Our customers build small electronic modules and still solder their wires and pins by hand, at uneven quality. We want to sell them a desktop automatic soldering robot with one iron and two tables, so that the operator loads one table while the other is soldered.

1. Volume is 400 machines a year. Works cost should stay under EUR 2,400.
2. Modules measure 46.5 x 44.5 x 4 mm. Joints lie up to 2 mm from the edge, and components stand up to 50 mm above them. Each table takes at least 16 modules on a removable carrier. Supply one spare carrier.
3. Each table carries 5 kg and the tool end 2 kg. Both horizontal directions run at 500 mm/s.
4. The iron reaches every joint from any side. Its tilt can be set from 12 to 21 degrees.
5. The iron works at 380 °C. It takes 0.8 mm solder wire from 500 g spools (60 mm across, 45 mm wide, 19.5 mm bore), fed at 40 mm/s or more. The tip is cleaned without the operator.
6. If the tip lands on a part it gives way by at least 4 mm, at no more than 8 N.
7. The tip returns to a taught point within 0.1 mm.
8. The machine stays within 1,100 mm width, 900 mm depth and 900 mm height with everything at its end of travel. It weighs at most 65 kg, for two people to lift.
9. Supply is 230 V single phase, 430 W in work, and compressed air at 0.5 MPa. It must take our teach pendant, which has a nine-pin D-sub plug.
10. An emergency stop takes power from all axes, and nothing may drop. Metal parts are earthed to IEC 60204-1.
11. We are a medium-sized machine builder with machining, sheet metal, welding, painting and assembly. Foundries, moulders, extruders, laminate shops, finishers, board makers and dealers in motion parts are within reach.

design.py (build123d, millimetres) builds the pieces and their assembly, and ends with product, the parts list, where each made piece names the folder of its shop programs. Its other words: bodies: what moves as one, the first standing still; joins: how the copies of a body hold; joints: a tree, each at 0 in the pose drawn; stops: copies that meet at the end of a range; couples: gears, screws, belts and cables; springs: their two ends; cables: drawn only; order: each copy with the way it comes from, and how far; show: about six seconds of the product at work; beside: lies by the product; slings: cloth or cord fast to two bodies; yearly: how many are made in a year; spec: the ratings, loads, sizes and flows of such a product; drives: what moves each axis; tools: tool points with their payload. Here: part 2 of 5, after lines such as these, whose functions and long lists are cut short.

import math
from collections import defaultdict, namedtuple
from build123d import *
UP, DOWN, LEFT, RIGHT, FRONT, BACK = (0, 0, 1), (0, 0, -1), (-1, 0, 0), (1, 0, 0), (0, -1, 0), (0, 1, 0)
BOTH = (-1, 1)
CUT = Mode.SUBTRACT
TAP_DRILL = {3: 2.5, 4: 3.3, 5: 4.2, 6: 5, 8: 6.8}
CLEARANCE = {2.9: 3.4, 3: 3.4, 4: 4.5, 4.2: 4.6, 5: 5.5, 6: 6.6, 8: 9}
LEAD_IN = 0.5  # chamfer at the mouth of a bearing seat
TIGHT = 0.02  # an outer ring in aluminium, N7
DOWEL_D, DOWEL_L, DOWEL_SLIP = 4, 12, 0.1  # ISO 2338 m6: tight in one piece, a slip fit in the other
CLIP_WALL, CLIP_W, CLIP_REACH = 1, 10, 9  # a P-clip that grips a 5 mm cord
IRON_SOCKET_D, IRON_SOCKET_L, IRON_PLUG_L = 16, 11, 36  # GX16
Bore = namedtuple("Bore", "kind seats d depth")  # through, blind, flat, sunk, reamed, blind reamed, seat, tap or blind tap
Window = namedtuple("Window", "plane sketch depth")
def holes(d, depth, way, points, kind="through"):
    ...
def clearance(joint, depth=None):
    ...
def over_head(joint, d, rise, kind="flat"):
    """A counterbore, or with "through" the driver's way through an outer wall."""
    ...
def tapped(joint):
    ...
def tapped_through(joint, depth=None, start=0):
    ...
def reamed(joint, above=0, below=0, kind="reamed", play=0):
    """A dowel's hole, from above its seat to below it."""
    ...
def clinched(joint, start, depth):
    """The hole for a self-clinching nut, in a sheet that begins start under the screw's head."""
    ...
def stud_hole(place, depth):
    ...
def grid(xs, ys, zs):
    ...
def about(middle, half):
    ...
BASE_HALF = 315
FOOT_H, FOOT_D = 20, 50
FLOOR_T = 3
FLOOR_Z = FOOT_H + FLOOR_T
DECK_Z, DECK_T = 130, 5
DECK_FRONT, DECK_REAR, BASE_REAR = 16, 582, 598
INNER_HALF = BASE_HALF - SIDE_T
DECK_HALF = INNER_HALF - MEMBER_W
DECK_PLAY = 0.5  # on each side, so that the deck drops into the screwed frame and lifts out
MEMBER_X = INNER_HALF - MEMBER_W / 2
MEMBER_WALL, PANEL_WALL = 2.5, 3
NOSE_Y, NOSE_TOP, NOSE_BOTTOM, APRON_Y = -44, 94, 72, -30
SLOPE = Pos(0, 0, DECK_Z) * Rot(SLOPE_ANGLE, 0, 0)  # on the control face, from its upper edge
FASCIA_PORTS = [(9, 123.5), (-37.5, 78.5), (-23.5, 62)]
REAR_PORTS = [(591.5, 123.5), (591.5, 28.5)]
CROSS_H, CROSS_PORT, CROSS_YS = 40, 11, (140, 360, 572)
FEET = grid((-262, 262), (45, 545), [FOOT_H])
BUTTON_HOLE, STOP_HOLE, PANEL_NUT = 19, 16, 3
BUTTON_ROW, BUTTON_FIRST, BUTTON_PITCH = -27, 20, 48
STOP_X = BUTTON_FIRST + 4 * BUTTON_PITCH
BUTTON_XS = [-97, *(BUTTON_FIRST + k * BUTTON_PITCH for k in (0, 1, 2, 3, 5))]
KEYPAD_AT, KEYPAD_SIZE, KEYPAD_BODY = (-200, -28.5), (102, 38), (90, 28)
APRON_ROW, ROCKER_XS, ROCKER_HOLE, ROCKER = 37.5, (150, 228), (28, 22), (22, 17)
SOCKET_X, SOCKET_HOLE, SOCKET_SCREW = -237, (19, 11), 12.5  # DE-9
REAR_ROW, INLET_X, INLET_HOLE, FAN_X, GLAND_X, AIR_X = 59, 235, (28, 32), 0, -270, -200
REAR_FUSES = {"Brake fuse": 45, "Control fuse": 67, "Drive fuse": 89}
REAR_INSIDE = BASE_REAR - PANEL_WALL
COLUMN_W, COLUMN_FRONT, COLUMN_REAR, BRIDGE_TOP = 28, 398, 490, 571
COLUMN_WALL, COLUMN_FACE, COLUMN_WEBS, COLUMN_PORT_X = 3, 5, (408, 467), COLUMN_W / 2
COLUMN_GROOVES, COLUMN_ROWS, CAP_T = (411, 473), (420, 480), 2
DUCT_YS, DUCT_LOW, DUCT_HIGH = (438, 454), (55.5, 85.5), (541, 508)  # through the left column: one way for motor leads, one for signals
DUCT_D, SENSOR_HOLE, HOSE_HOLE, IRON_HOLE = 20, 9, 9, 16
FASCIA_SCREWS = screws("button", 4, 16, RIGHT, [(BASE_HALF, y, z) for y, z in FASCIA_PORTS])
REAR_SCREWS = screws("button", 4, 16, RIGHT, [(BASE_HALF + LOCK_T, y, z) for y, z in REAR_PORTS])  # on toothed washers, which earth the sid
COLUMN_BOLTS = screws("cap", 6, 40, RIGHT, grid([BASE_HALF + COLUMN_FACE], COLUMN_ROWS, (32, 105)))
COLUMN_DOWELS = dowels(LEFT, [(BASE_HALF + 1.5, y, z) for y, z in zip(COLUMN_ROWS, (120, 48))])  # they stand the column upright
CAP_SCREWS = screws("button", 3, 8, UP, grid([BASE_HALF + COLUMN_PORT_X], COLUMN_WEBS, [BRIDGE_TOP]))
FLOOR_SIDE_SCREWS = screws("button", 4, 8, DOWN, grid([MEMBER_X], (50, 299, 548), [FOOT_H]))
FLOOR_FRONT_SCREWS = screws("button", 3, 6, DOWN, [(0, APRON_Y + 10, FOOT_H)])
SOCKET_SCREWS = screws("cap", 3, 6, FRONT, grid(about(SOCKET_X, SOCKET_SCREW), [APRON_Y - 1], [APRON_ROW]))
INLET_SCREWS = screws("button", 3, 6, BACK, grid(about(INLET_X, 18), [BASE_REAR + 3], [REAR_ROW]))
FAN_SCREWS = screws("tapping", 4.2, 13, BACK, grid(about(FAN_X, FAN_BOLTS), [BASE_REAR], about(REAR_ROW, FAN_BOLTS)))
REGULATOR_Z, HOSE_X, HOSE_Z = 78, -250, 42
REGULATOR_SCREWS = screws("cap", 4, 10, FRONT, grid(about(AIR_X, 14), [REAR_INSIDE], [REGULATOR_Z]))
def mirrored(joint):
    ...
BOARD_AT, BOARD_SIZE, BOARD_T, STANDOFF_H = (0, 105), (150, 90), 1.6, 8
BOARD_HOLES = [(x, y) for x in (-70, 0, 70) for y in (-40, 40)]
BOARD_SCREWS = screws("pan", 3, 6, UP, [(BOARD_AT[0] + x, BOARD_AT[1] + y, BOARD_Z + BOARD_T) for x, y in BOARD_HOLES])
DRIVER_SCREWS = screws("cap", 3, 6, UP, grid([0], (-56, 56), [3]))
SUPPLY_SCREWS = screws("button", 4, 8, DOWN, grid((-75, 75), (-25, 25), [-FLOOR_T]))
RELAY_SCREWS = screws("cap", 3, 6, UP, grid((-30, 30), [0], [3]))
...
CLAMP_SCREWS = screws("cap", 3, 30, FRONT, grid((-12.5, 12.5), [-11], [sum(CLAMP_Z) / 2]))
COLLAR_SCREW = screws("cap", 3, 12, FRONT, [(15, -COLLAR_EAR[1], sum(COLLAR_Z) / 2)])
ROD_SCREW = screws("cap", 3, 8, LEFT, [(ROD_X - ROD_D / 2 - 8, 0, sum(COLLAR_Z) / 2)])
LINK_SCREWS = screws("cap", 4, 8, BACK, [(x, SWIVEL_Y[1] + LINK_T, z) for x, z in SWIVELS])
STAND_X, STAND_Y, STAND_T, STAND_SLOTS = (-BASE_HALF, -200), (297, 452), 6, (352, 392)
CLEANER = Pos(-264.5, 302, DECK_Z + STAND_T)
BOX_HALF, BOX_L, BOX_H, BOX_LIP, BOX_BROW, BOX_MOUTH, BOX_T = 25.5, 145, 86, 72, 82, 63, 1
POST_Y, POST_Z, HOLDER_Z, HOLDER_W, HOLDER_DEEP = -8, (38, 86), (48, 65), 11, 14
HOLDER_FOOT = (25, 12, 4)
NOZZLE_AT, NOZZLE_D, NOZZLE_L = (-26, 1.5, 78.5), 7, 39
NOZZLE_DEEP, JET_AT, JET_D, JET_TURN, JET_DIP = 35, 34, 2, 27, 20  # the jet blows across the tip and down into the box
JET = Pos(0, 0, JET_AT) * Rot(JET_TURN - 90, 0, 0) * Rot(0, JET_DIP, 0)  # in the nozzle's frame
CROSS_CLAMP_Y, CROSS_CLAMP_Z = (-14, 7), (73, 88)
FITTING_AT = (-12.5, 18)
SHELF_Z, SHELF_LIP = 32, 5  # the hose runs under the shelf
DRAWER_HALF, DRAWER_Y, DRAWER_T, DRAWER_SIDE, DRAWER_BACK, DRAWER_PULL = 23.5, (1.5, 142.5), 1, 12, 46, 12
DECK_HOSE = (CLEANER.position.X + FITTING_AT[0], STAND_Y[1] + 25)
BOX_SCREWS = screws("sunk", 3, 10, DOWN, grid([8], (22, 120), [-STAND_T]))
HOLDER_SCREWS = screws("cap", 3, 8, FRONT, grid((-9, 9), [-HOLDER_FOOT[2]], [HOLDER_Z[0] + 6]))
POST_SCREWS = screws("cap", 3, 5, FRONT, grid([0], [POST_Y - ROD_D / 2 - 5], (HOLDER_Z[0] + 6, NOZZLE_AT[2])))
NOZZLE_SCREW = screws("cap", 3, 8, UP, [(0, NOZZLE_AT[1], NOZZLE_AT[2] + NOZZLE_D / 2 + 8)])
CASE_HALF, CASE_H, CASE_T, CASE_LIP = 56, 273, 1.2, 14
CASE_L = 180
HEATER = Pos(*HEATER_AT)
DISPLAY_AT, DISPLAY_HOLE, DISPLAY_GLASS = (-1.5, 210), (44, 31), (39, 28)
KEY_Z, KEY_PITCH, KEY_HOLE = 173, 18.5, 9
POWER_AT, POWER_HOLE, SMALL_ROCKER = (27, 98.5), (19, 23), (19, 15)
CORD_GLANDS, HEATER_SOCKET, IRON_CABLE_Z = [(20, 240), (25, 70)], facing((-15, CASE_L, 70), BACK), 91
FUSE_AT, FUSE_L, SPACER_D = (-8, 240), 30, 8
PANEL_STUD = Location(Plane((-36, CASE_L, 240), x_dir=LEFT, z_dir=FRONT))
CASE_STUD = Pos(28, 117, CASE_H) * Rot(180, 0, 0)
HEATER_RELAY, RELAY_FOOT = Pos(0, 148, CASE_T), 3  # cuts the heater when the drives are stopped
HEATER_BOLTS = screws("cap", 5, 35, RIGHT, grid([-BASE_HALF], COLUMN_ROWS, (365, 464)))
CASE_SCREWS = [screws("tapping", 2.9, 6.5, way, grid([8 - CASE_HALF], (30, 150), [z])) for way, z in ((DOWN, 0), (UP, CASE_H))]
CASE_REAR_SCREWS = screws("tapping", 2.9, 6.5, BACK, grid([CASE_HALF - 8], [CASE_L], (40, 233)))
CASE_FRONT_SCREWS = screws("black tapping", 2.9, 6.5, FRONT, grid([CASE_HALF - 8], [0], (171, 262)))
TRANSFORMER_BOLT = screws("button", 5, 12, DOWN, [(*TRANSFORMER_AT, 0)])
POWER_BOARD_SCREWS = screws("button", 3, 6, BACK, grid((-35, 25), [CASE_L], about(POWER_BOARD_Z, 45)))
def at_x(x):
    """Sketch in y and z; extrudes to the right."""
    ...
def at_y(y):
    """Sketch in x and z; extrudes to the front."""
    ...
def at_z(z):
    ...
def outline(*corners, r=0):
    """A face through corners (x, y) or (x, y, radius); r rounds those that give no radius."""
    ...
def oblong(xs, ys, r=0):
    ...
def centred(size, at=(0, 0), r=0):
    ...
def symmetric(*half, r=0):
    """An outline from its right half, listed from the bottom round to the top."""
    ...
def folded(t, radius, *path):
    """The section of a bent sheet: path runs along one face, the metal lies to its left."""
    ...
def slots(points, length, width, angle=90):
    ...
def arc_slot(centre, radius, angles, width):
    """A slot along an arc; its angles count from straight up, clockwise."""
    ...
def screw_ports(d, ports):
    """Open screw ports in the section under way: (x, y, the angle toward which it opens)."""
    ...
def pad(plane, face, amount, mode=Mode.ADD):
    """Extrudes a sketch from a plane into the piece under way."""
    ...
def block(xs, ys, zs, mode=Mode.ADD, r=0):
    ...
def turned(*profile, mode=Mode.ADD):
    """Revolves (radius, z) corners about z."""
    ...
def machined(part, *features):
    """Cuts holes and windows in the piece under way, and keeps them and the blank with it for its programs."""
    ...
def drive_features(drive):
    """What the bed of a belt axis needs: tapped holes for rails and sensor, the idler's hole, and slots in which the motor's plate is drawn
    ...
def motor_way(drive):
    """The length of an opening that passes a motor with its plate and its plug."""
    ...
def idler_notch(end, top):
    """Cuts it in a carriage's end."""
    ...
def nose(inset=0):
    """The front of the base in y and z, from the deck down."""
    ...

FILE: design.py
def make_fascia():
    t, slope, apron = PANEL_WALL, Plane(SLOPE), at_y(APRON_Y)
    controls = lambda d, xs: Bore("through", [SLOPE * Pos(x, BUTTON_ROW) for x in xs], d + 0.5, t + 1)
    with BuildPart() as part:
        with BuildSketch(at_x(-INNER_HALF)):
            add(outline((DECK_FRONT, DECK_Z, 0.5), *nose(), (APRON_Y, FOOT_H, 0.5), (APRON_Y + t, FOOT_H), (APRON_Y + t, FLOOR_Z), (APRON_Y + 16, FLOOR_Z, 0.5),
                        (APRON_Y + 16, FLOOR_Z + t, 0.5), (APRON_Y + t, FLOOR_Z + t, 0.5), *reversed(nose(t)), (DECK_FRONT, DECK_Z - t, 0.5)))
            with Locations(*FASCIA_PORTS):
                Circle(4.2)
            screw_ports(4, [(*port, angle) for port, angle in zip(FASCIA_PORTS, (-90, 45, 0))])
        extrude(amount=2 * INNER_HALF)
        machined(part, tapped_through(FASCIA_SCREWS), tapped_through(mirrored(FASCIA_SCREWS)), tapped_through(FLOOR_FRONT_SCREWS, 6), tapped_through(SOCKET_SCREWS, 5), stud_hole(FASCIA_STUD, t),
                 controls(BUTTON_HOLE, BUTTON_XS), controls(STOP_HOLE, [STOP_X]), Window(slope, centred(KEYPAD_BODY, KEYPAD_AT, 3.5), t),
                 *(Window(apron, centred(ROCKER_HOLE, (x, APRON_ROW), 1.6), t) for x in ROCKER_XS), Window(apron, centred(SOCKET_HOLE, (SOCKET_X, APRON_ROW), 1.6), t))
    return part.part


def make_rear_member():
    """The back of the base, with the mains inlet, the fuses, the fan's grille and the air line."""
    t, back = PANEL_WALL, Plane((0, BASE_REAR, 0), x_dir=LEFT, z_dir=BACK)
    with BuildPart() as part:
        with BuildSketch(at_x(-INNER_HALF)):
            add(oblong((DECK_REAR, BASE_REAR), (FLOOR_Z, DECK_Z), 0.5))
            add(oblong((DECK_REAR - 2, REAR_INSIDE), (FLOOR_Z + t, DECK_Z - t), 1), mode=CUT)
            with Locations(*REAR_PORTS):
                Circle(4.2)
            screw_ports(4, [(*port, angle) for port, angle in zip(REAR_PORTS, (-135, 135))])
        extrude(amount=2 * INNER_HALF)
        machined(part, tapped_through(REAR_SCREWS), tapped_through(mirrored(REAR_SCREWS)), tapped_through(INLET_SCREWS, 6), clearance(REGULATOR_SCREWS),
                 clearance(FAN_SCREWS), stud_hole(FRAME_STUD, t),
                 holes(12.5, t, BACK, grid((GLAND_X, *REAR_FUSES.values()), [BASE_REAR], [REAR_ROW])), holes(HOSE_HOLE, t, BACK, [(HOSE_X, BASE_REAR, HOSE_Z)]),
                 Window(back, centred(INLET_HOLE, (-INLET_X, REAR_ROW), 2.2), t), Window(back, slots([(FAN_X + 8 * k, REAR_ROW) for k in (-1.5, -0.5, 0.5, 1.5)], 32, 5), t))
    return part.part


def make_deck():
    with BuildPart() as part:
        block(about(0, DECK_HALF - DECK_PLAY), (DECK_FRONT + DECK_PLAY, DECK_REAR - DECK_PLAY), (DECK_Z - DECK_T, DECK_Z), r=0.5)
        for side in BOTH:
            block(about(side * TABLE_X, MOTOR_PLATE / 2 + 2), motor_way(Y_DRIVE), (DECK_Z - DECK_T, DECK_Z), CUT, r=3)
        under = lambda y: grid(about(0, TABLE_X), [y], [DECK_Z])
        machined(part, tapped_through(BED_SCREWS.at(*Y_UNITS)), clearance(DECK_SCREWS.at(*(Pos(0, y, 0) for y in CROSS_YS))), stud_hole(DECK_STUD, DECK_T),
                 *(reamed(joint.at(*Y_UNITS), below=DECK_T) for joint in (BED_PIN, BED_SLOT_PIN)),
                 holes(16, DECK_T, UP, under(Y_DRIVE.idler)), holes(SENSOR_HOLE, DECK_T, UP, under(sensor_place(Y_DRIVE).position.Y)),
                 holes(HOSE_HOLE, DECK_T, UP, [(*DECK_HOSE, DECK_Z)]),
                 holes(3.5, 1, UP, [(*tuple(seat.position)[:2], DECK_Z) for seat in SENSOR_SCREWS.at(*(unit * sensor_place(Y_DRIVE) for unit in Y_UNITS)).seats], "blind"))  # room under the screws' tips
    return part.part


def make_floor():
    """Carries the feet and the electrics, and lets the cooling air out."""
    with BuildPart() as part:
        with BuildSketch(at_z(FOOT_H)):
            add(oblong(about(0, INNER_HALF - 0.3), (APRON_Y + PANEL_WALL + 0.3, BASE_REAR), 2))
            add(slots([(side * (110 + 12 * k), 60) for side in BOTH for k in range(8)], 60, 4), mode=CUT)
        extrude(amount=FLOOR_T)
        tapped_joints = (DRIVER_SCREWS.at(*DRIVERS), RELAY_SCREWS.at(RELAY, TERMINALS), VALVE_SCREWS.at(VALVE), CLIP_SCREW.at(*MAINS_CLIPS))
        machined(part, *map(clearance, (FLOOR_SIDE_SCREWS, mirrored(FLOOR_SIDE_SCREWS), FLOOR_FRONT_SCREWS, SUPPLY_SCREWS.at(SUPPLY))), *map(tapped_through, tapped_joints),
                 stud_hole(FLOOR_STUD, FLOOR_T), holes(CLEARANCE[8], FLOOR_T, DOWN, FEET), holes(4.2, FLOOR_T, DOWN, [(s.position.X, s.position.Y, FOOT_H) for s in BOARD_SCREWS.seats], "reamed"))
    return part.part


def make_controller_board():
    """The motion controller."""
    with BuildPart() as part:
        with BuildSketch():
            Rectangle(*BOARD_SIZE)
            with Locations(*BOARD_HOLES):
                Circle(1.6, mode=CUT)
        extrude(amount=BOARD_T)
    return part.part


# ================================================================ bridge


def make_column(side):
    """Its origin lies on the floor, in the face toward the base; side is -1 for the left one."""
    x = lambda *xs: sorted(side * v for v in xs)
    hand = lambda joint: (joint if side > 0 else mirrored(joint)).at(Pos(-side * BASE_HALF, 0, 0))
    walls = [COLUMN_FRONT + COLUMN_WALL, *(y + s * COLUMN_WALL / 2 for y in COLUMN_WEBS for s in BOTH), COLUMN_REAR - COLUMN_WALL]
    inner, outer = ((RIGHT, LEFT) if side < 0 else (LEFT, RIGHT))
    with BuildPart() as part:
        with BuildSketch(at_z(FOOT_H)):
            add(oblong(x(0, COLUMN_W), (COLUMN_FRONT, COLUMN_REAR), 1))
            for chamber in zip(walls[::2], walls[1::2]):
                add(oblong(x(COLUMN_FACE, COLUMN_W - COLUMN_WALL), chamber, 1), mode=CUT)
            for y in COLUMN_GROOVES:
                add(oblong(x(-1, 2), about(y, 1.25), 0.5), mode=CUT)
            for y in COLUMN_WEBS:
                add(oblong(x(COLUMN_PORT_X - 3.2, COLUMN_PORT_X + 3.2), about(y, 3.2), 1.4))
            screw_ports(3, [(side * COLUMN_PORT_X, y, 90) for y in COLUMN_WEBS])
        extrude(amount=BRIDGE_TOP - CAP_T - FOOT_H)
        features = [tapped_through(hand(CAP_SCREWS)), tapped_through(hand(X_COVER_SCREWS), X_COVER_T + COLUMN_WALL + 1), *(reamed(hand(joint), 2, DOWEL_L / 2) for joint in (COLUMN_DOWELS, BEAM_RESTS))]
        for joint in map(hand, (COLUMN_BOLTS, BEAM_SCREWS)):
            features += [Bore("through", [s * Pos(0, 0, COLUMN_W - COLUMN_FACE) for s in joint.seats], 11, COLUMN_WALL + 1), clearance(joint, COLUMN_FACE)]
        if side < 0:
            bolts = HEATER_BOLTS.at(Pos(BASE_HALF, 0, 0))
            features += [clearance(bolts, COLUMN_FACE), holes(SPACER_D + 0.2, COLUMN_WALL + 1, outer, [seat.position - (COLUMN_W, 0, 0) for seat in bolts.seats]),
                         holes(DUCT_D, COLUMN_FACE + 1, inner, [(0, *at) for zs in (DUCT_LOW, DUCT_HIGH) for at in zip(DUCT_YS, zs)]),
                         holes(IRON_HOLE, COLUMN_WALL + 1, outer, [(-COLUMN_W, DUCT_YS[1], IRON_CABLE_Z)])]
        machined(part, *features)
    return part.part


def make_left_column():
    return make_column(-1)


def make_right_column():
    return make_column(1)


def make_column_cap():
    with BuildPart() as part:
        block(about(0, COLUMN_W / 2), (COLUMN_FRONT, COLUMN_REAR), (0, CAP_T), r=1)
        machined(part, holes(CLEARANCE[3], CAP_T, UP, grid([0], COLUMN_WEBS, [CAP_T])))
    return part.part


def make_beam():
    (top, bottom), t = BEAM_X, BEAM_WALL
    to_unit = X_UNIT.inverse()
    roof, back = Plane((top, 0, 0), x_dir=BACK, z_dir=LEFT), Plane((0, 0, BEAM_BACK), x_dir=LEFT, z_dir=DOWN)
    exit_at = roof.to_local_coords((to_unit * Pos(BEAM_EXIT_X, CHAIN_Y, BRIDGE_TOP)).position)
    with BuildPart() as part:
        with BuildSketch(at_y(BASE_HALF)):
            add(oblong(BEAM_X, (BEAM_BACK, BEAM_LIP), 1))
            add(oblong((top + t, bottom - t), (BEAM_BACK + PANEL_WALL, 0), 1), mode=CUT)
            add(outline((top + t, PAD_Z, 1), (-CHANNEL_HALF, PAD_Z), (-CHANNEL_HALF, CHANNEL_Z), (CHANNEL_HALF, CHANNEL_Z), (CHANNEL_HALF, PAD_Z), (BEAM_MOUTH, PAD_Z, 1),
                        (BEAM_MOUTH, BEAM_LIP + 1), (-BEAM_MOUTH, BEAM_LIP + 1), (-BEAM_MOUTH, BEAM_LIP - t, 1), (top + t, BEAM_LIP - t, 1)), mode=CUT)
            add(oblong(*DATUM))
            for x, z in BEAM_PORTS:
                add(centred((11, 11), (x, z), 3))
                add(centred((5, 7), (x + math.copysign(3.5, x), z + (5 if z > -30 else -5))))
            screw_ports(6, [(x, z, 180 * (x > 0)) for x, z in BEAM_PORTS])
        extrude(amount=2 * BASE_HALF)
        machined(part, *drive_features(X_DRIVE), tapped_through(BEAM_SCREWS.at(to_unit)), tapped_through(mirrored(BEAM_SCREWS).at(to_unit)),
                 tapped_through(HATCH_SCREWS, 6), tapped_through(CHAIN_FIXED_SCREWS.at(to_unit), 7), tapped_through(BEAM_LUG_SCREW.at(to_unit), 8),
                 holes(20, PANEL_WALL, DOWN, [(0, X_DRIVE.idler, BEAM_BACK)]),
                 Window(back, oblong(about(0, MOTOR_PLATE / 2 + 1.5), (motor_way(X_DRIVE)[0], BASE_HALF + 8), 3.5), PANEL_WALL),
                 Window(roof, centred(BEAM_EXIT, (exit_at.X, exit_at.Y), WINDOW_R), 15))
    return part.part


def make_beam_hatch():
    """Covers the X motor."""
    with BuildPart() as part:
        block(about(0, HATCH_HALF), HATCH_Y, (BEAM_BACK - HATCH_T, BEAM_BACK), r=3)
        machined(part, clearance(HATCH_SCREWS))
    return part.part


def make_beam_cover():
    w, flat, t, z = X_COVER_W, X_COVER_FLAT, X_COVER_T, X_COVER_Z
    rib = X_COVER_SCREWS.seats[1].position.Z - BEAM_MID
    with BuildPart() as part:
        with BuildSketch(at_y(X_COVER_HALF)):
            add(symmetric((rib - 3, z + t - 2, 0.5), (rib - 3, z), (rib + 3, z), (rib + 3, z + t - 2, 0.5), (flat + 6, z + t - 2, 20), (w - 2, z + 1, 0.5), (w - 2, z), (w, z),
                          (w, z + 2.4, 1), (flat + 6.3, z + t, 22)))
        extrude(amount=2 * X_COVER_HALF)
        machined(part, *(clearance(joint.at(X_UNIT.inverse())) for joint in (X_COVER_SCREWS, mirrored(X_COVER_SCREWS))))
    return part.part


def make_x_carriage():
    """Its two walls pass above and below the beam's cover."""
    floor = CARRIAGE_Z + X_DRIVE.plate
    with BuildPart() as part:
        pad(at_y(X_CARRIAGE_L / 2), symmetric((X_WALL[1], CARRIAGE_Z), (X_WALL[1], X_FLANGE[1]), X_FLANGE, (X_FLANGE[0], X_FACE), (X_WALL[0], X_FACE), (X_WALL[0], floor)), X_CARRIAGE_L)
        idler_notch(-X_CARRIAGE_L / 2, floor)
        to_carriage = (X_UNIT * Pos(0, X_POSE, 0)).inverse() * HEAD
        machined(part, clearance(block_screws(X_DRIVE)), clearance(anchor_screws(X_DRIVE)), tapped_through(HEAD_SCREWS.at(to_carriage), 18),
                 reamed(HEAD_DOWELS.at(to_carriage), below=X_FACE - X_FLANGE[1]))
    return part.part


# ================================================================ belt axes and tables


def make_motor_plate():
    """Takes a NEMA 23 motor under a bed, so that rails and carriage run on over it."""
    with BuildPart() as part:
        pad(at_z(-MOTOR_PLATE_T), centred((MOTOR_PLATE, MOTOR_PLATE), r=4), MOTOR_PLATE_T)
        machined(part, holes(NEMA23_PILOT + 0.2, MOTOR_PLATE_T, UP, [(0, 0, 0)]), clearance(MOTOR_SCREWS), tapped_through(TENSION_SCREWS))
    return part.part


def make_belt_anchor():
    """The belt's ends lie with their teeth in its grooves, and two set screws press the jaw on their backs."""
    with BuildPart() as part:
        with BuildSketch(at_y(ANCHOR_L / 2)):
            add(oblong(ANCHOR_X, (ANCHOR_BOTTOM, CARRIAGE_Z)))
            add(oblong((PULLEY_R, JAW_X + JAW_T + 0.2), (0, BELT_Z[1] + BELT_ROOM)), mode=CUT)
        extrude(amount=ANCHOR_L)
        teeth = [(k + 0.5) * BELT_PITCH - ANCHOR_L / 2 for k in range(ANCHOR_L // BELT_PITCH)]
        machined(part, tapped(anchor_screws(Y_DRIVE)), tapped(FLAG_SCREWS), tapped_through(ANCHOR_SET_SCREWS, 6, -1),
                 holes(TOOTH_D, BELT_Z[1] + BELT_ROOM - ANCHOR_BOTTOM, DOWN, grid([PULLEY_R - TOOTH_H + TOOTH_D / 2], teeth, [ANCHOR_BOTTOM]), "blind"))
    return part.part


def make_belt_jaw():
    """Hangs on the points of its two screws."""
    with BuildPart() as part:
        pad(at_x(JAW_X), oblong(about(0, ANCHOR_L / 2), BELT_Z, 0.5), JAW_T)
        machined(part, Bore("through", ANCHOR_SET_SCREWS.seats, DOG[0] + 0.2, ANCHOR_SET_SCREWS.length + JAW_T))
    return part.part


def make_home_flag():
    with BuildPart() as part:
        pad(at_x(-FLAG_T / 2), oblong((-FLAG_REACH, 7), about(0, (FLAG_Z[1] - FLAG_Z[0]) / 2), 1), FLAG_T)
        machined(part, clearance(FLAG_SCREWS.at(Pos(0, 0, -sum(FLAG_Z) / 2))))
    return part.part


def make_y_bed():
    x, z = BED_PORT
    with BuildPart() as part:
        with BuildSketch(at_y(BED_ENDS[1])):
            add(symmetric((HOUSING_HALF, 0, 0.5), (HOUSING_HALF, BED_SIDE_H, 0.5), (HOUSING_HALF - BED_WALL, BED_SIDE_H, 0.5), (HOUSING_HALF - BED_WALL, BED_WALL, 1), (x + BED_BOSS, BED_WALL, 1),
                          (x + BED_BOSS, z + BED_BOSS, 3), (x - BED_BOSS, z + BED_BOSS, 3), (x - BED_BOSS, PAD_Z), (CHANNEL_HALF, PAD_Z), (CHANNEL_HALF, CHANNEL_Z)))
            add(oblong(*DATUM))
            screw_ports(4, [(side * x, z, 90) for side in BOTH])
        extrude(amount=BED_ENDS[1] - BED_ENDS[0])
        machined(part, *drive_features(Y_DRIVE), clearance(BED_SCREWS), tapped_through(END_BED_SCREWS.at(*END_PLATES)), reamed(BED_PIN, above=PAD_Z, play=DOWEL_SLIP),
                 Window(at_z(PAD_Z), slots([tuple(BED_SLOT_PIN.seats[0].position)[:2]], 3, DOWEL_D + DOWEL_SLIP), PAD_Z))
    return part.part


def make_y_cover():
    x, z = COVER_PORT
    with BuildPart() as part:
        with BuildSketch(at_y(BED_ENDS[1])):
            add(symmetric((x - 3.2, HOUSING_H - COVER_T, 0.5), (x - 3.2, COVER_EDGE, 1), (HOUSING_HALF, COVER_EDGE, 0.5), (HOUSING_HALF, HOUSING_H, 1)))
            screw_ports(3, [(side * x, z, -90) for side in BOTH])
        extrude(amount=BED_ENDS[1] - BED_ENDS[0])
        machined(part, tapped_through(END_COVER_SCREWS.at(*END_PLATES)))
    return part.part


def make_y_end_plate():
    with BuildPart() as part:
        pad(at_y(END_T), oblong(about(0, HOUSING_HALF), (0, HOUSING_H), 1), END_T)
        machined(part, clearance(END_BED_SCREWS), clearance(END_COVER_SCREWS))
    return part.part


def make_y_carriage():
    """Passes under the cover and rises on both sides of it."""
    with BuildPart() as part:
        pad(at_y(Y_CARRIAGE_L / 2), symmetric((RISER_X[1], CARRIAGE_Z), (RISER_X[1], RISER_TOP), (RISER_X[0], RISER_TOP), (RISER_X[0], CARRIAGE_Z + Y_DRIVE.plate)), Y_CARRIAGE_L)
        idler_notch(-Y_CARRIAGE_L / 2, RISER_TOP)
        machined(part, over_head(block_screws(Y_DRIVE), 6.2, 1), clearance(block_screws(Y_DRIVE)), clearance(anchor_screws(Y_DRIVE)), tapped(TABLE_SCREWS),
                 reamed(TABLE_DOWELS, below=RISER_TOP - CARRIAGE_Z))
    return part.part


def make_table_plate():
    with BuildPart() as part:
        pad(at_z(-TABLE_T), centred(TABLE_SIZE, r=5), TABLE_T)
        here = Pos(0, -TABLE_AHEAD, -FIXTURE_Z)
        machined(part, clearance(TABLE_SCREWS.at(here)), reamed(TABLE_DOWELS.at(here), above=TABLE_T, play=DOWEL_SLIP), tapped_through(FIXTURE_SCREWS), reamed(FIXTURE_DOWELS, below=TABLE_T))
    return part.part


def make_fixture_plate():
    x, y, waist = FIXTURE_SIZE[0] / 2, FIXTURE_SIZE[1] / 2, WAIST_L / 2
    with BuildPart() as part:
        pad(Plane.XY, symmetric((x, -y), (x, -waist), (x - WAIST_DEEP, -waist, 6), (x - WAIST_DEEP, waist, 6), (x, waist), (x, y), r=4), FIXTURE_T)
        machined(part, clearance(FIXTURE_SCREWS), reamed(FIXTURE_DOWELS, above=FIXTURE_T, play=DOWEL_SLIP), tapped_through(LOCATOR_SCREWS.at(*LOCATORS), LOCATOR_T + FIXTURE_T))
    return part.part

def make_corner_locator():
    length, w = LOCATOR_L, LOCATOR_W
    with BuildPart() as part:
        pad(Plane.XY, outline((0, 0, 4), (length, 0), (length, w), (w, w, LOCATOR_R), (w, length), (0, length), r=1), LOCATOR_T)
        extrude(at_z(LOCATOR_T - LOCATOR_LEAD) * oblong((w, 2 * length), (w, 2 * length), LOCATOR_R), LOCATOR_LEAD + 1, taper=-LOCATOR_SLOPE, mode=CUT)
        machined(part, over_head(LOCATOR_SCREWS, 6.2, 3.2), clearance(LOCATOR_SCREWS))
    return part.part


def make_tray():
    with BuildPart() as part:
        pad(Plane.XY, centred(TRAY_SIZE, r=TRAY_R), TRAY_T)
        chamfer(part.edges().group_by(Axis.Z)[-1], TRAY_CHAMFER)
        with BuildSketch(at_z(TRAY_T)):
            with GridLocations(POCKET_PITCH, POCKET_PITCH, *POCKET_COUNT):
                Rectangle(*POCKET)
                with GridLocations(POCKET[0] - POCKET_EAR, POCKET[1], 2, 2):  # the cutter runs out at each corner, so that a square part lies flat
                    Circle(POCKET_EAR / 2)
        extrude(amount=-POCKET_DEEP, mode=CUT)
    return part.part


# ================================================================ head


def make_back_plate():
    """The bed of the Z axis, in that axis's frame."""
    back, to_unit, seat = Z_DRIVE.bottom, Z_UNIT.inverse(), MOTOR_PLATE / 2 + 1
    with BuildPart() as part:
        block(about(0, HEAD_HALF - SKIN), (SKIN, HEAD_H - SKIN), (back, PAD_Z))
        block(about(0, CHANNEL_HALF), (Z_DRIVE.idler - FLANGE_R - 2, Z_DRIVE.motor + MOTOR_PLATE / 2), (CHANNEL_Z, PAD_Z), CUT, r=6)
        block(about(0, seat), (Z_DRIVE.motor - seat - TENSION, HEAD_H + 10), (back, 0), CUT, r=4)
        fixings = [tapped(joint.at(to_unit)) for joint in (*COVER_SCREWS, LID_SCREWS, SOLE_SCREWS)]
        machined(part, *drive_features(Z_DRIVE), *fixings, holes(BUFFER_STUD[0], PAD_Z - back, UP, Z_BUFFERS, "tap"),
                 clearance(HEAD_SCREWS.at(to_unit)), clearance(SPINDLE_SCREWS.at(to_unit)), tapped_through(FEEDER_SCREWS.at(to_unit)), tapped_through(BRACKET_SCREWS.at(to_unit)),
                 *(reamed(joint.at(to_unit), above=PAD_Z - back, play=DOWEL_SLIP) for joint in (HEAD_DOWELS, SPINDLE_DOWELS)),
                 holes(HEAD_CABLE_D, PAD_Z - back, UP, [(HEAD_CABLE_HOLE[0] - HEAD_MID, HEAD_CABLE_HOLE[1], PAD_Z)]))
    return part.part


def make_z_carriage():
    with BuildPart() as part:
        block(Z_CARRIAGE_X, Z_CARRIAGE_Y, (CARRIAGE_Z, CARRIAGE_Z + Z_DRIVE.plate), r=2)
        machined(part, clearance(block_screws(Z_DRIVE)), clearance(anchor_screws(Z_DRIVE)), clearance(SEAT_SCREWS.at((Z_UNIT * Pos(0, Z_POSE, 0)).inverse())))
    return part.part


def bearing_seat(bearing, zs):
    """One bore for a pair of bearings, down to a shoulder that touches the outer ring only."""
    _, outside, width = bearing
    return [holes(outside - TIGHT, 2 * width, UP, [(0, 0, zs[1])], "seat"), holes(outside - 3, zs[1] - zs[0], UP, [(0, 0, zs[1])])]


def make_lifting_seat():
    """Lifts the shaft and lets it turn."""
    with BuildPart() as part:
        pad(at_z(SEAT_Z[0]), symmetric((SEAT_HALF, -SEAT_HALF, 12), (SEAT_HALF, Z_FACE)), SEAT_Z[1] - SEAT_Z[0])
        machined(part, *bearing_seat(SEAT_BEARING, SEAT_Z), tapped(SEAT_KEEPERS), tapped(SEAT_SCREWS))
    return part.part


def make_spindle_plate():
    """Carries the spline nut's bearings and the R motor."""
    (left, right), shelf = SPINDLE_X, SPINDLE_Z[0] + SHELF_T
    with BuildPart() as part:
        pad(at_z(SPINDLE_Z[0]), outline((left, SPINDLE_FRONT, 12), (right, SPINDLE_FRONT, 10), (right, BACK_Y[0]), (left, BACK_Y[0])), SPINDLE_Z[1] - SPINDLE_Z[0])
        block((SHELF_CORNER[0], right + 20), (SPINDLE_FRONT - 20, SHELF_CORNER[1]), (shelf, SPINDLE_Z[1]), CUT, r=7)
        bolts = [(seat.position.X, seat.position.Y) for seat in R_MOTOR_SCREWS.seats]
        machined(part, *bearing_seat(SPINDLE_BEARING, SPINDLE_Z), tapped(SPINDLE_KEEPERS), tapped(SPINDLE_SCREWS),
                 reamed(SPINDLE_DOWELS, below=DOWEL_L, kind="blind reamed"), tapped(SENSOR_SCREWS.at(R_SENSOR)),
                 Window(at_z(shelf), slots([(R_MOTOR_X, 0)], 3, NEMA17_PILOT + 0.3, 0), SHELF_T), Window(at_z(shelf), slots(bolts, 3, CLEARANCE[3], 0), SHELF_T))
    return part.part


def make_spline_sleeve():
    """Holds the spline nut by its key and takes the R pulley."""
    (low, high), r, shoulder = SLEEVE_Z, SPINDLE_BEARING[0] / 2, SPINDLE_Z[1]
    with BuildPart() as part:
        turned((SLEEVE_BORE / 2, low), (r - LEAD_IN, low), (r, low + LEAD_IN), (r, shoulder), (SLEEVE_SHOULDER / 2, shoulder), (SLEEVE_SHOULDER / 2, shoulder + 1), (SLEEVE_FLANGE / 2, shoulder + 1),
               (SLEEVE_FLANGE / 2, high), (NUT_D / 2 + LEAD_IN, high), (NUT_D / 2, high - LEAD_IN), (NUT_D / 2, high - NUT_L), (SLEEVE_BORE / 2, high - NUT_L))
        machined(part, tapped(R_FLAG_SCREWS), Window(at_z(high), oblong((0, KEY_X[1] + KEY_PLAY), about(0, KEY_W / 2)), high - low))
    return part.part


def make_r_flag():
    """Keeps the spline nut in. Its skirt goes half way round and darkens the R sensor for every positive angle, so the sensor always tells which way home lies."""
    low, (inner, outer) = SLEEVE_Z[1], about(R_FLAG_R, R_FLAG_WALL / 2)
    with BuildPart() as part:
        turned((0, low), (inner, low), (inner, low - R_FLAG_DROP), (outer, low - R_FLAG_DROP), (outer, low + R_FLAG_T), (0, low + R_FLAG_T))
        block((-2 * outer, 0), about(0, 2 * outer), (low - R_FLAG_DROP, low), CUT)
        machined(part, clearance(R_FLAG_SCREWS), holes(SLEEVE_BORE, R_FLAG_T, UP, [(0, 0, low + R_FLAG_T)]))
    return part.part


def make_head_cover():
    with BuildPart() as part:
        pad(Plane.XY, folded(SKIN, HEAD_R - SKIN, (HEAD_X[0], BACK_Y[1]), (HEAD_X[0], HEAD_FRONT), (HEAD_X[1], HEAD_FRONT), (HEAD_X[1], BACK_Y[1])), HEAD_H)
        machined(part, *map(clearance, COVER_SCREWS), clinched(CLIP_SCREW.at(HEAD_CLIP), CLIP_WALL, SKIN))
    return part.part


def head_plan():
    play, front = 0.3, HEAD_FRONT + SKIN + 0.3
    return outline((BACK_X[0] + play, front, HEAD_R - SKIN), (BACK_X[1] - play, front, HEAD_R - SKIN), (BACK_X[1] - play, BACK_Y[1]), (BACK_X[0] + play, BACK_Y[1]))


def make_head_lid():
    with BuildPart() as part:
        pad(at_z(HEAD_H - SKIN), head_plan(), SKIN)
        machined(part, clearance(LID_SCREWS))
    return part.part


def make_head_sole():
    with BuildPart() as part:
        pad(Plane.XY, head_plan(), SKIN)
        machined(part, clearance(SOLE_SCREWS), holes(SHAFT_D + 3, SKIN, DOWN, [(0, 0, 0)]))
    return part.part


def make_chain_bracket():
    """Takes the drag chain's moving end and the motor hood."""
    t, rear = BRACKET_T, HOOD_REAR - SKIN
    with BuildPart() as part:
        pad(at_x(BRACKET_X[0]), folded(t, t, (BACK_Y[1] + t, BRACKET_Z - BRACKET_LEG), (BACK_Y[1] + t, BRACKET_Z), (rear, BRACKET_Z), (rear, BRACKET_Z + BRACKET_LEG)), BRACKET_X[1] - BRACKET_X[0])
        pad(at_z(BRACKET_Z), centred(BRACKET_WINDOW[2:], BRACKET_WINDOW[:2], WINDOW_R), t, CUT)
        machined(part, clearance(BRACKET_SCREWS), clinched(HOOD_SCREWS, SKIN, t), clinched(CHAIN_MOVING_SCREWS.at(HEAD.inverse()), CHAIN_WALL, t), stud_hole(BRACKET_STUD, t))
    return part.part


def make_motor_hood():
    """Covers the Z motor and the cables behind the head."""
    (left, right), front, bottom, relief = HEAD_X, BACK_Y[1] + 0.5, BRACKET_Z + 1, 3 * SKIN
    with BuildPart() as part:
        pad(at_y(HOOD_REAR - relief), folded(SKIN, SKIN, (right, bottom), (right, HEAD_H), (left, HEAD_H), (left, bottom)), HOOD_REAR - relief - front)
        pad(at_x(left + relief), folded(SKIN, SKIN, (HOOD_REAR, bottom), (HOOD_REAR, HEAD_H), (front, HEAD_H)), right - left - 2 * relief)
        for xs in ((left, left + SKIN), (right - SKIN, right)):
            block(xs, (front, HOOD_REAR), (bottom, HEAD_H - relief))
        block((left + SKIN + 0.5, right - SKIN - 0.5), (HOOD_REAR - SKIN, HOOD_REAR), (bottom, HEAD_H - relief))
        pad(at_x(right - SKIN), centred(HOOD_NOTCH_SIZE, (HOOD_NOTCH, bottom), WINDOW_R), SKIN, CUT)
        machined(part, clearance(HOOD_SCREWS))
    return part.part


# ================================================================ wire feeder


def make_feeder_plate():
    (link_x, link_top), (mast_x, right, top) = FEED_LINK, FEED_MAST
    rear = FEED_FACE + FEED_T
    with BuildPart() as part:
        pad(at_y(rear), outline((link_x, FEED_Z), (right, FEED_Z), (right, top - 70), (right - 38, top, 8), (mast_x, top, 8), (mast_x, link_top, 8), (link_x, link_top), r=3), FEED_T)
        machined(part, *map(clearance, (FEEDER_SCREWS, FEED_MOTOR_SCREWS, FRAME_SCREWS, SPOOL_SCREW.at(SPOOL))), tapped_through(DETECTOR_SCREWS.at(DETECTOR)),
                 holes(NEMA17_PILOT + 0.5, FEED_T, BACK, [FEED_MOTOR.position]), holes(4, FEED_T, FRONT, [(LEVER_X, FEED_FACE, LEVER_PIVOT)], "tap"), holes(5.5, FEED_T, FRONT, [DETECTOR.position]),
                 holes(IRON_SOCKET_D + 0.3, FEED_T, FRONT, [HEAD_SOCKET.position]))
    return part.part


def make_feeder_frame():
    """Screwed to the plate from behind, so that the cover comes off alone; the top of its notch stops the lever."""
    inside = lambda span: (span[0] + FRAME_WALL, span[1] - FRAME_WALL)
    with BuildPart() as part:
        with BuildSketch(at_y(FEED_FACE)):
            add(oblong(FRAME_X, FRAME_Z, 3))
            add(oblong(inside(FRAME_X), inside(FRAME_Z), 5.5), mode=CUT)
        extrude(amount=FEED_FACE - FRAME_FRONT)
        block((FRAME_X[1] - FRAME_WALL, FRAME_X[1]), (FEED_FACE - TAB_NOTCH[1], FEED_FACE), TAB_NOTCH[0], CUT)
        machined(part, tapped(FRAME_SCREWS), tapped(THUMB_SCREWS), holes(PRESSURE_D, FRAME_WALL + 1, RIGHT, [(FRAME_X[1], *FEED_SPRING_AT[1:])], "tap"),
                 holes(GUIDE_D, FRAME_WALL, UP, [(WIRE_X, WIRE_Y, FRAME_Z[1])]), holes(6, FRAME_WALL, DOWN, [(WIRE_X, WIRE_Y, FRAME_Z[0])], "tap"))
    return part.part


def make_feeder_cover():
    with BuildPart() as part:
        pad(at_y(FRAME_FRONT), oblong((FRAME_X[0] - 1, FRAME_X[1] + 1), (FRAME_Z[0] - 1, FRAME_Z[1] + 1), 4), SKIN)
        machined(part, clearance(THUMB_SCREWS))
    return part.part


def make_feed_roller():
    """Hardened; the wire runs on the knurled floor of its shallow groove, and stands proud of it."""
    length, r, bore = ROLLER_Y[1] - ROLLER_Y[0], ROLLER_D / 2, NEMA17_SHAFT / 2
    groove = about(ROLLER_Y[1] - WIRE_Y, ROLLER_GROOVE[0] / 2)
    with BuildPart() as part:
        turned((bore, 0), (r - 0.3, 0), (r, 0.3), (r, groove[0]), (r - ROLLER_GROOVE[1], groove[0]), (r - ROLLER_GROOVE[1], groove[1]), (r, groove[1]), (r, length - 0.3), (r - 0.3, length), (bore, length))
        machined(part, tapped_through(ROLLER_SCREW, 5.5, -1))
    return part.part


def make_pinch_lever():
    (left, right), top = about(LEVER_X, LEVER_W / 2), LEVER_PIVOT + LEVER_W / 2
    with BuildPart() as part:
        pad(at_y(LEVER_Y + LEVER_T), outline((left, LEVER_TAIL - 5, 2), (right, LEVER_TAIL - 5, 2), (right, TAB_Z[0], 3), (TAB_END, TAB_Z[0], 3), (TAB_END, TAB_Z[1], 3), (right, TAB_Z[1], 3),
                                             (right, top), (left, top), r=LEVER_W / 2), LEVER_T)
        machined(part, tapped_through(PINCH_SCREW), tapped(LEVER_SPIGOT), holes(5.03, LEVER_T, FRONT, [(LEVER_X, LEVER_Y, LEVER_PIVOT)], "reamed"))
    return part.part


def make_spool_spindle():
    (collar_d, collar_t), r, end = SPINDLE_COLLAR, SPINDLE_D / 2, SPINDLE_L + SPINDLE_STUD
    with BuildPart() as part:
        turned((0, 0), (collar_d / 2, 0), (collar_d / 2, collar_t), (r, collar_t), (r, SPINDLE_L - 1), (r - 1, SPINDLE_L), (STUD_RELIEF[0] / 2, SPINDLE_L), (STUD_RELIEF[0] / 2, SPINDLE_L + STUD_RELIEF[1]),
               (3, SPINDLE_L + STUD_RELIEF[1]), (3, end - 0.6), (2.4, end), (0, end))
        machined(part, tapped(SPOOL_SCREW))
    return part.part


def make_spring(sizes):
    with BuildPart() as part:
        outside, length = sizes["outer"] / 2, sizes["fitted_length"]
        turned((outside - sizes["wire"], 0), (outside, 0), (outside, length), (outside - sizes["wire"], length))
    return part.part


def make_pinch_spring():
    return make_spring(FEED_SPRING)


# ================================================================ iron mount


def make_hanger():
    """Pinched on the shaft's end; its tongue carries the arc."""
    with BuildPart() as part:
        pad(at_x(-HANGER_HALF), outline((HANGER_FRONT, HANGER_Z[0]), (TONGUE_Y[0], HANGER_Z[0], 5.5), (TONGUE_Y[0], TONGUE_END), (TONGUE_Y[1], TONGUE_END), (TONGUE_Y[1], HANGER_Z[1], 2),
                                        (HANGER_FRONT, HANGER_Z[1])), 2 * HANGER_HALF)
        machined(part, holes(SHAFT_D, HANGER_Z[1] - HANGER_Z[0], UP, [(0, 0, HANGER_Z[1])], "reamed"), clearance(PINCH_BOLT, HANGER_HALF), tapped_through(PINCH_BOLT, 2 * HANGER_HALF, HANGER_HALF),
                 tapped_through(HANGER_KEY, 10), clearance(ARC_SCREWS, TONGUE_Y[1] - TONGUE_Y[0]),
                 Window(at_y(HANGER_FRONT), oblong(about(0, HANGER_SLIT / 2), (HANGER_Z[0] - 3, HANGER_Z[1] + 3)), -HANGER_FRONT - SHAFT_D / 2 + 0.5))
    return part.part


def make_tilt_arc():
    with BuildPart() as part:
        with BuildSketch(at_y(TONGUE_Y[0])):
            add(arc_slot(ARC_CENTRE, ARC_R, ARC_ENDS, ARC_W))
            add(arc_slot(ARC_CENTRE, ARC_R, SLOT_ENDS, ARC_SLOT), mode=CUT)
        extrude(amount=ARC_T)
        spare = [(x, TONGUE_Y[0], z) for x, z in (on_arc(r, ARC_SPARE) for r in about(ARC_R, ARC_ROWS))]
        machined(part, tapped_through(ARC_SCREWS), holes(3, ARC_T, BACK, spare, "tap"))
    return part.part


def make_tilt_shoe():
    """Its tenon rides in the arc's slot."""
    with BuildPart() as part:
        pad(at_y(SHOE_Y[1]), centred((SHOE_W, ARC_W), (SHOE_X, SHOE_Z), 2), SHOE_Y[1] - SHOE_Y[0])
        pad(at_y(SHOE_Y[1] + TENON_H), arc_slot((SHOE_X, SHOE_Z - ARC_R), ARC_R, about(0, TENON_ANGLE), ARC_SLOT - 0.1), TENON_H)
        machined(part, tapped_through(SHOE_SCREWS), tapped_through(TILT_SCREW))
    return part.part


def make_tilt_plate():
    with BuildPart() as part:
        pad(at_y(TILT_Y[1]), outline((TILT_X[0], TILT_Z[0]), (TILT_X[1], TILT_Z[0]), (TILT_X[1], TILT_Z[1] - 2), (SHOE_X, TILT_Z[1] + 1, 60), (TILT_X[0], TILT_Z[1] - 2), r=2), TILT_Y[1] - TILT_Y[0])
        front = lambda d, points: holes(d, TILT_Y[1] - TILT_Y[0], FRONT, [(x, TILT_Y[0], z) for x, z in points], "tap")
        machined(part, over_head(SHOE_SCREWS, 6.5, 3), clearance(SHOE_SCREWS), tapped_through(FLOAT_RAIL_SCREWS), clearance(BARREL_SCREWS), front(LIMIT_D - 1, [LIMIT_AT]), front(3, [(TILT_X[0] + 4, z) for z in (77, 87)]))
    return part.part


def make_spring_barrel():
    with BuildPart() as part:
        pad(at_z(BARREL_Z[0]), outline((BARREL_X - BARREL_W / 2, BARREL_Y - BARREL_W / 2), (BARREL_X + BARREL_W / 2, BARREL_Y - BARREL_W / 2), (BARREL_X + BARREL_W / 2, TILT_Y[0], 0),
                                       (BARREL_X - BARREL_W / 2, TILT_Y[0], 0), r=BARREL_W / 2), BARREL_Z[1] - BARREL_Z[0])
        machined(part, holes(*BARREL_BORE, DOWN, [(BARREL_X, BARREL_Y, BARREL_Z[0])], "flat"), tapped(BARREL_SCREWS))
    return part.part


def make_float_spring():
    return make_spring(FLOAT_SPRING)


def make_float_plate():
    """Rides on the short rail; the slot round the limit screw gives the iron its travel."""
    with BuildPart() as part:
        with BuildSketch(at_y(FLOAT_Y[1])):
            add(oblong(FLOAT_X, FLOAT_Z, 1.5))
            add(slots([(LIMIT_AT[0], LIMIT_AT[1] - FLOAT_GIVE / 2 - 0.1)], FLOAT_GIVE - 0.2, LIMIT_D + 0.4), mode=CUT)
        extrude(amount=FLOAT_Y[1] - FLOAT_Y[0])
        machined(part, clearance(FLOAT_SCREWS), tapped_through(CLAMP_SCREWS), tapped(FLOAT_SPIGOT))
    return part.part


def make_iron_clamp():
    """The front half; the rear half is the same piece turned round."""
    with BuildPart() as part:
        with BuildSketch(at_z(CLAMP_Z[0])):
            add(symmetric((CLAMP_HALF, -FLOAT_Y[0], 1), (CLAMP_HALF, -CLAMP_GAP)))
            Circle(HANDLE_D / 2, mode=CUT)
        extrude(amount=CLAMP_Z[1] - CLAMP_Z[0])
        machined(part, over_head(CLAMP_SCREWS, 6.2, FLOAT_Y[0] + CLAMP_SCREWS.seats[0].position.Y), clearance(CLAMP_SCREWS))
    return part.part


def make_needle_collar():
    (ear_x, ear_y), (arm_x, arm_y), thick = COLLAR_EAR, COLLAR_ARM, COLLAR_Z[1] - COLLAR_Z[0]
    with BuildPart() as part:
        with BuildSketch(at_z(COLLAR_Z[0])) as plan:
            Circle(COLLAR_D / 2)
            add(oblong((0, ear_x), about(0, ear_y), 1))
            add(oblong((arm_x, 0), about(0, arm_y), 2))
            fillet(plan.vertices().filter_by(lambda v: abs(math.hypot(v.X, v.Y) - COLLAR_D / 2) < 0.01 and abs(v.Y) > 1), 3.5)
        extrude(amount=thick)
        machined(part, clearance(COLLAR_SCREW, ear_y), tapped_through(COLLAR_SCREW, 2 * ear_y, ear_y), holes(ROD_HOLE, thick, UP, [(ROD_X, 0, COLLAR_Z[1])]), tapped_through(ROD_SCREW, 10),
                 holes(NECK_D, thick, UP, [(0, 0, COLLAR_Z[1])], "reamed"), Window(at_x(ear_x), oblong(about(0, HANGER_SLIT / 2), (COLLAR_Z[0] - 3, COLLAR_Z[1] + 3)), ear_x - NECK_D / 2 + 0.5))
    return part.part


def make_rod(length):
    r, c = ROD_D / 2, ROD_CHAMFER
    with BuildPart() as part:
        turned((0, 0), (r - c, 0), (r, c), (r, length - c), (r - c, length), (0, length))
    return part.part


def make_needle_rod():
    return make_rod(NEEDLE_ROD[1] - NEEDLE_ROD[0])


def make_swivel():
    """A barrel with a cross hole: one screw bears on the rod, the other holds the link."""
    (low, high), r, c = SWIVEL_Y, SWIVEL_D / 2, ROD_CHAMFER
    with BuildPart() as part:
        turned((0, low), (r - c, low), (r, low + c), (r, high - c), (r - c, high), (0, high))
        machined(part, holes(ROD_HOLE, SWIVEL_D, RIGHT, [(r, 0, 0)]), holes(4, high - low, UP, [(0, 0, high)], "tap"))
    return part.part


def make_needle_link():
    with BuildPart() as part:
        with BuildSketch(at_y(SWIVEL_Y[1] + LINK_T)):
            middle = [sum(v) / 2 for v in zip(*SWIVELS)]
            SlotCenterPoint(middle, SWIVELS[0], SWIVEL_D + 2)
        extrude(amount=LINK_T)
        machined(part, clearance(LINK_SCREWS))
    return part.part


# ================================================================ tip cleaner


def make_cleaner_stand():
    with BuildPart() as part:
        with BuildSketch(at_z(DECK_Z)):
            add(oblong(STAND_X, STAND_Y, 1))
            add(slots([(-MEMBER_X + 2, y) for y in STAND_SLOTS], 16, 6, 0), mode=CUT)
        extrude(amount=STAND_T)
        machined(part, clearance(BOX_SCREWS.at(CLEANER)))
    return part.part


def make_cleaner_pan():
    """Front wall and floor; the box is open at the back."""
    half = BOX_HALF - BOX_T
    with BuildPart() as part:
        pad(at_x(-half), folded(BOX_T, BOX_T, (0, BOX_LIP), (0, 0), (BOX_L, 0)), 2 * half)
        machined(part, clinched(BOX_SCREWS, STAND_T, BOX_T), clearance(HOLDER_SCREWS), holes(10.2, BOX_T, FRONT, [(FITTING_AT[0], 0, FITTING_AT[1])]))
    return part.part


def make_cleaner_shelf():
    """Shuts the hose and its union off from the hot solder, and carries the drawer, which its lip keeps in against the jet."""
    half, under = BOX_HALF - BOX_T, SHELF_Z - BOX_T
    with BuildPart() as part:
        pad(at_x(-half), folded(BOX_T, BOX_T, (BOX_T, under), (BOX_L, under), (BOX_L, SHELF_Z + SHELF_LIP)), 2 * half)
    return part.part


def make_cleaner_drawer():
    """Catches the dross; it is lifted over the shelf's lip and drawn out at the back."""
    t, x, (front, rear), relief = DRAWER_T, DRAWER_HALF, DRAWER_Y, 3 * DRAWER_T
    low, side, back = SHELF_Z, SHELF_Z + DRAWER_SIDE, SHELF_Z + DRAWER_BACK
    with BuildPart() as part:
        pad(at_y(rear - relief), folded(t, t, (-x, side), (-x, low), (x, low), (x, side)), rear - front - 2 * relief)
        pad(at_x(relief - x), folded(t, t, (front, side), (front, low), (rear, low), (rear, back - t), (rear + DRAWER_PULL, back - t)), 2 * (x - relief))
        for xs in ((-x, t - x), (x - t, x)):
            block(xs, DRAWER_Y, (low + relief, side))
        for ys, top in (((front, front + t), side), ((rear - t, rear), back - relief)):
            block(about(0, x - t - 0.5), ys, (low + relief, top))
    return part.part


def make_cleaner_hood():
    """The right side, and the roof behind the mouth."""
    with BuildPart() as part:
        pad(at_y(BOX_L), folded(BOX_T, BOX_T, (BOX_HALF, 0), (BOX_HALF, BOX_H), (BOX_T - BOX_HALF, BOX_H)), BOX_L)
        pad(at_x(-BOX_HALF), outline((0, BOX_LIP), (BOX_MOUTH, BOX_BROW), (BOX_MOUTH, BOX_H + 1), (0, BOX_H + 1)), 2 * BOX_HALF, CUT)
    return part.part


def make_cleaner_side():
    # Welded in, for the box is too narrow to be bent as one U
    with BuildPart() as part:
        pad(at_x(-BOX_HALF), outline((0, 0), (BOX_L, 0), (BOX_L, BOX_H), (BOX_MOUTH, BOX_H), (BOX_MOUTH, BOX_BROW), (0, BOX_LIP)), BOX_T)
    return part.part


def make_cleaner_baffle():
    """An arch behind the mouth that keeps the splashes in."""
    half, top = BOX_HALF - BOX_T, BOX_H - BOX_T
    with BuildPart() as part:
        pad(at_y(BOX_MOUTH + 2 + BOX_T), symmetric((half - 10, top - 7, 14), (half - 3, top - 18), (half - 3, top - 34), (half, top - 34), (half, top, BOX_T)), BOX_T)
    return part.part


def make_post_holder():
    width, height, thick = HOLDER_FOOT
    with BuildPart() as part:
        pad(at_y(0), symmetric((width / 2, HOLDER_Z[0]), (width / 2, HOLDER_Z[0] + height), (HOLDER_W / 2, HOLDER_Z[0] + height, 3.5), (HOLDER_W / 2, HOLDER_Z[1]), r=1), thick)
        pad(at_y(0), symmetric((HOLDER_W / 2, HOLDER_Z[0]), (HOLDER_W / 2, HOLDER_Z[1], 1)), HOLDER_DEEP)
        low_screw = POST_SCREWS._replace(seats=POST_SCREWS.seats[:1])
        machined(part, clearance(HOLDER_SCREWS), holes(ROD_HOLE, HOLDER_Z[1] - HOLDER_Z[0], UP, [(0, POST_Y, HOLDER_Z[1])]), tapped_through(low_screw, 7))
    return part.part


def make_nozzle_post():
    return make_rod(POST_Z[1] - POST_Z[0])


def make_cross_clamp():
    with BuildPart() as part:
        block(about(0, HOLDER_W / 2), CROSS_CLAMP_Y, CROSS_CLAMP_Z, r=1)
        high_screw = POST_SCREWS._replace(seats=POST_SCREWS.seats[1:])
        machined(part, holes(ROD_HOLE, CROSS_CLAMP_Z[1] - CROSS_CLAMP_Z[0], UP, [(0, POST_Y, CROSS_CLAMP_Z[1])]), holes(NOZZLE_D + 0.1, HOLDER_W, RIGHT, [(HOLDER_W / 2, *NOZZLE_AT[1:])]),
                 tapped_through(high_screw, 7), tapped_through(NOZZLE_SCREW, 10))
    return part.part

def make_air_nozzle():
    r = NOZZLE_D / 2
    with BuildPart() as part:
        turned((0, 0), (r, 0), (r, NOZZLE_L - 7), (2.2, NOZZLE_L), (0, NOZZLE_L))
        machined(part, holes(5, 5.5, DOWN, [(0, 0, 0)], "blind tap"), holes(TAP_DRILL[5], NOZZLE_DEEP, DOWN, [(0, 0, 0)], "blind"), Bore("through", [JET * Pos(0, 0, NOZZLE_D)], JET_D, NOZZLE_D - 1))
    return part.part


# ================================================================ heater controller


def make_heater_case():
    """Top, bottom and the side that is bolted to the column."""
    t, x, inset = CASE_T, CASE_HALF, 5 * CASE_T
    bolts = HEATER_BOLTS.at(HEATER.inverse())
    with BuildPart() as part:
        pad(at_y(CASE_L - inset), folded(t, t, (-x, 0), (x, 0), (x, CASE_H), (-x, CASE_H)), CASE_L - 2 * inset)
        pad(at_z(inset), folded(t, t, (x - CASE_LIP, t), (x, t), (x, CASE_L - t), (x - CASE_LIP, CASE_L - t)), CASE_H - 2 * inset)
        for zs in ((0, t), (CASE_H - t, CASE_H)):
            block((-x, x - inset), (0, CASE_L), zs)
        machined(part, *map(clearance, CASE_SCREWS), clearance(TRANSFORMER_BOLT), Bore("through", CASE_REAR_SCREWS.seats + CASE_FRONT_SCREWS.seats, 2.3, 4), clinched(bolts, COLUMN_W, t), clinched(RELAY_SCREWS.at(HEATER_RELAY), RELAY_FOOT, t),
                 stud_hole(CASE_STUD, t))
    return part.part


def make_heater_panel():
    """Front, outer side and back."""
    t, x, inset = CASE_T, CASE_HALF, 5 * CASE_T
    with BuildPart() as part:
        pad(at_z(inset), folded(t, t, (x - t, CASE_L), (-x, CASE_L), (-x, 0), (x - t, 0)), CASE_H - 2 * inset)
        pad(at_y(CASE_L - inset), folded(t, t, (CASE_LIP - x, CASE_H - t), (-x, CASE_H - t), (-x, t), (CASE_LIP - x, t)), CASE_L - 2 * inset)
        for ys in ((0, t), (CASE_L - t, CASE_L)):
            block((inset - x, x - t), ys, (t + 0.2, CASE_H - t - 0.2))
        for size, at in ((DISPLAY_HOLE, DISPLAY_AT), (POWER_HOLE, POWER_AT)):
            pad(at_y(t), centred(size, at, 0.5), t, CUT)
        pad(at_x(-x), slots([(50 + 16 * k, z) for k in range(6) for z in (45, CASE_H - 45)], 30, 4), t, CUT)  # vents
        machined(part, *(Bore("through", joint.seats, 2.3, 4) for joint in CASE_SCREWS), *map(clearance, (CASE_REAR_SCREWS, CASE_FRONT_SCREWS, POWER_BOARD_SCREWS)),
                 holes(KEY_HOLE, t, FRONT, [(DISPLAY_AT[0] + k * KEY_PITCH, 0, KEY_Z) for k in (-1, 0, 1)]), holes(12.5, t, BACK, [(u, CASE_L, z) for u, z in (*CORD_GLANDS, FUSE_AT)]),
                 holes(IRON_SOCKET_D + 0.3, t, BACK, [HEATER_SOCKET.position]), stud_hole(PANEL_STUD, t))
    return part.part


# ================================================================ bought parts

HEADS = {  # thread: across, high, key
    "cap": {3: (5.5, 3, 2.5), 4: (7, 4, 3), 5: (8.5, 5, 4), 6: (10, 6, 5), 8: (13, 8, 6)},
    "button": {3: (5.7, 1.65, 2), 4: (7.6, 2.2, 2.5), 5: (9.5, 2.75, 3)},
    "sunk": {3: (6.72, 0, 2), 4: (8.96, 0, 2.5)},
    "pan": {3: (5.6, 2.4, 3), 4: (8, 3.1, 4.4)},
    "tapping": {2.9: (5.5, 2.4, 3), 4.2: (8, 3.5, 4.4)},
    "set": {3: (3, 0, 1.5), 4: (4, 0, 2)},
}
LIKE = {"locked": "cap", "locked button": "button", "black tapping": "tapping", "dog": "set"}  # kinds that share a head
SCREW_NAMES = {"cap": ("Cap screw", "ISO4762 M"), "locked": ("Cap screw with thread lock", "ISO4762 M"), "button": ("Button screw", "ISO7380 M"), "sunk": ("Countersunk screw", "ISO10642 M"),
               "pan": ("Pan screw", "ISO7045 M"), "set": ("Set screw with thread lock", "ISO4026 M"), "dog": ("Dog point screw with thread lock", "ISO 4028 M"),
               "locked button": ("Button screw with thread lock", "ISO7380 M"), "tapping": ("Tapping screw", "TAPPING "), "black tapping": ("Black tapping screw", "TAPPING "),
               "thumb": ("Thumb screw", "DIN 653 M")}
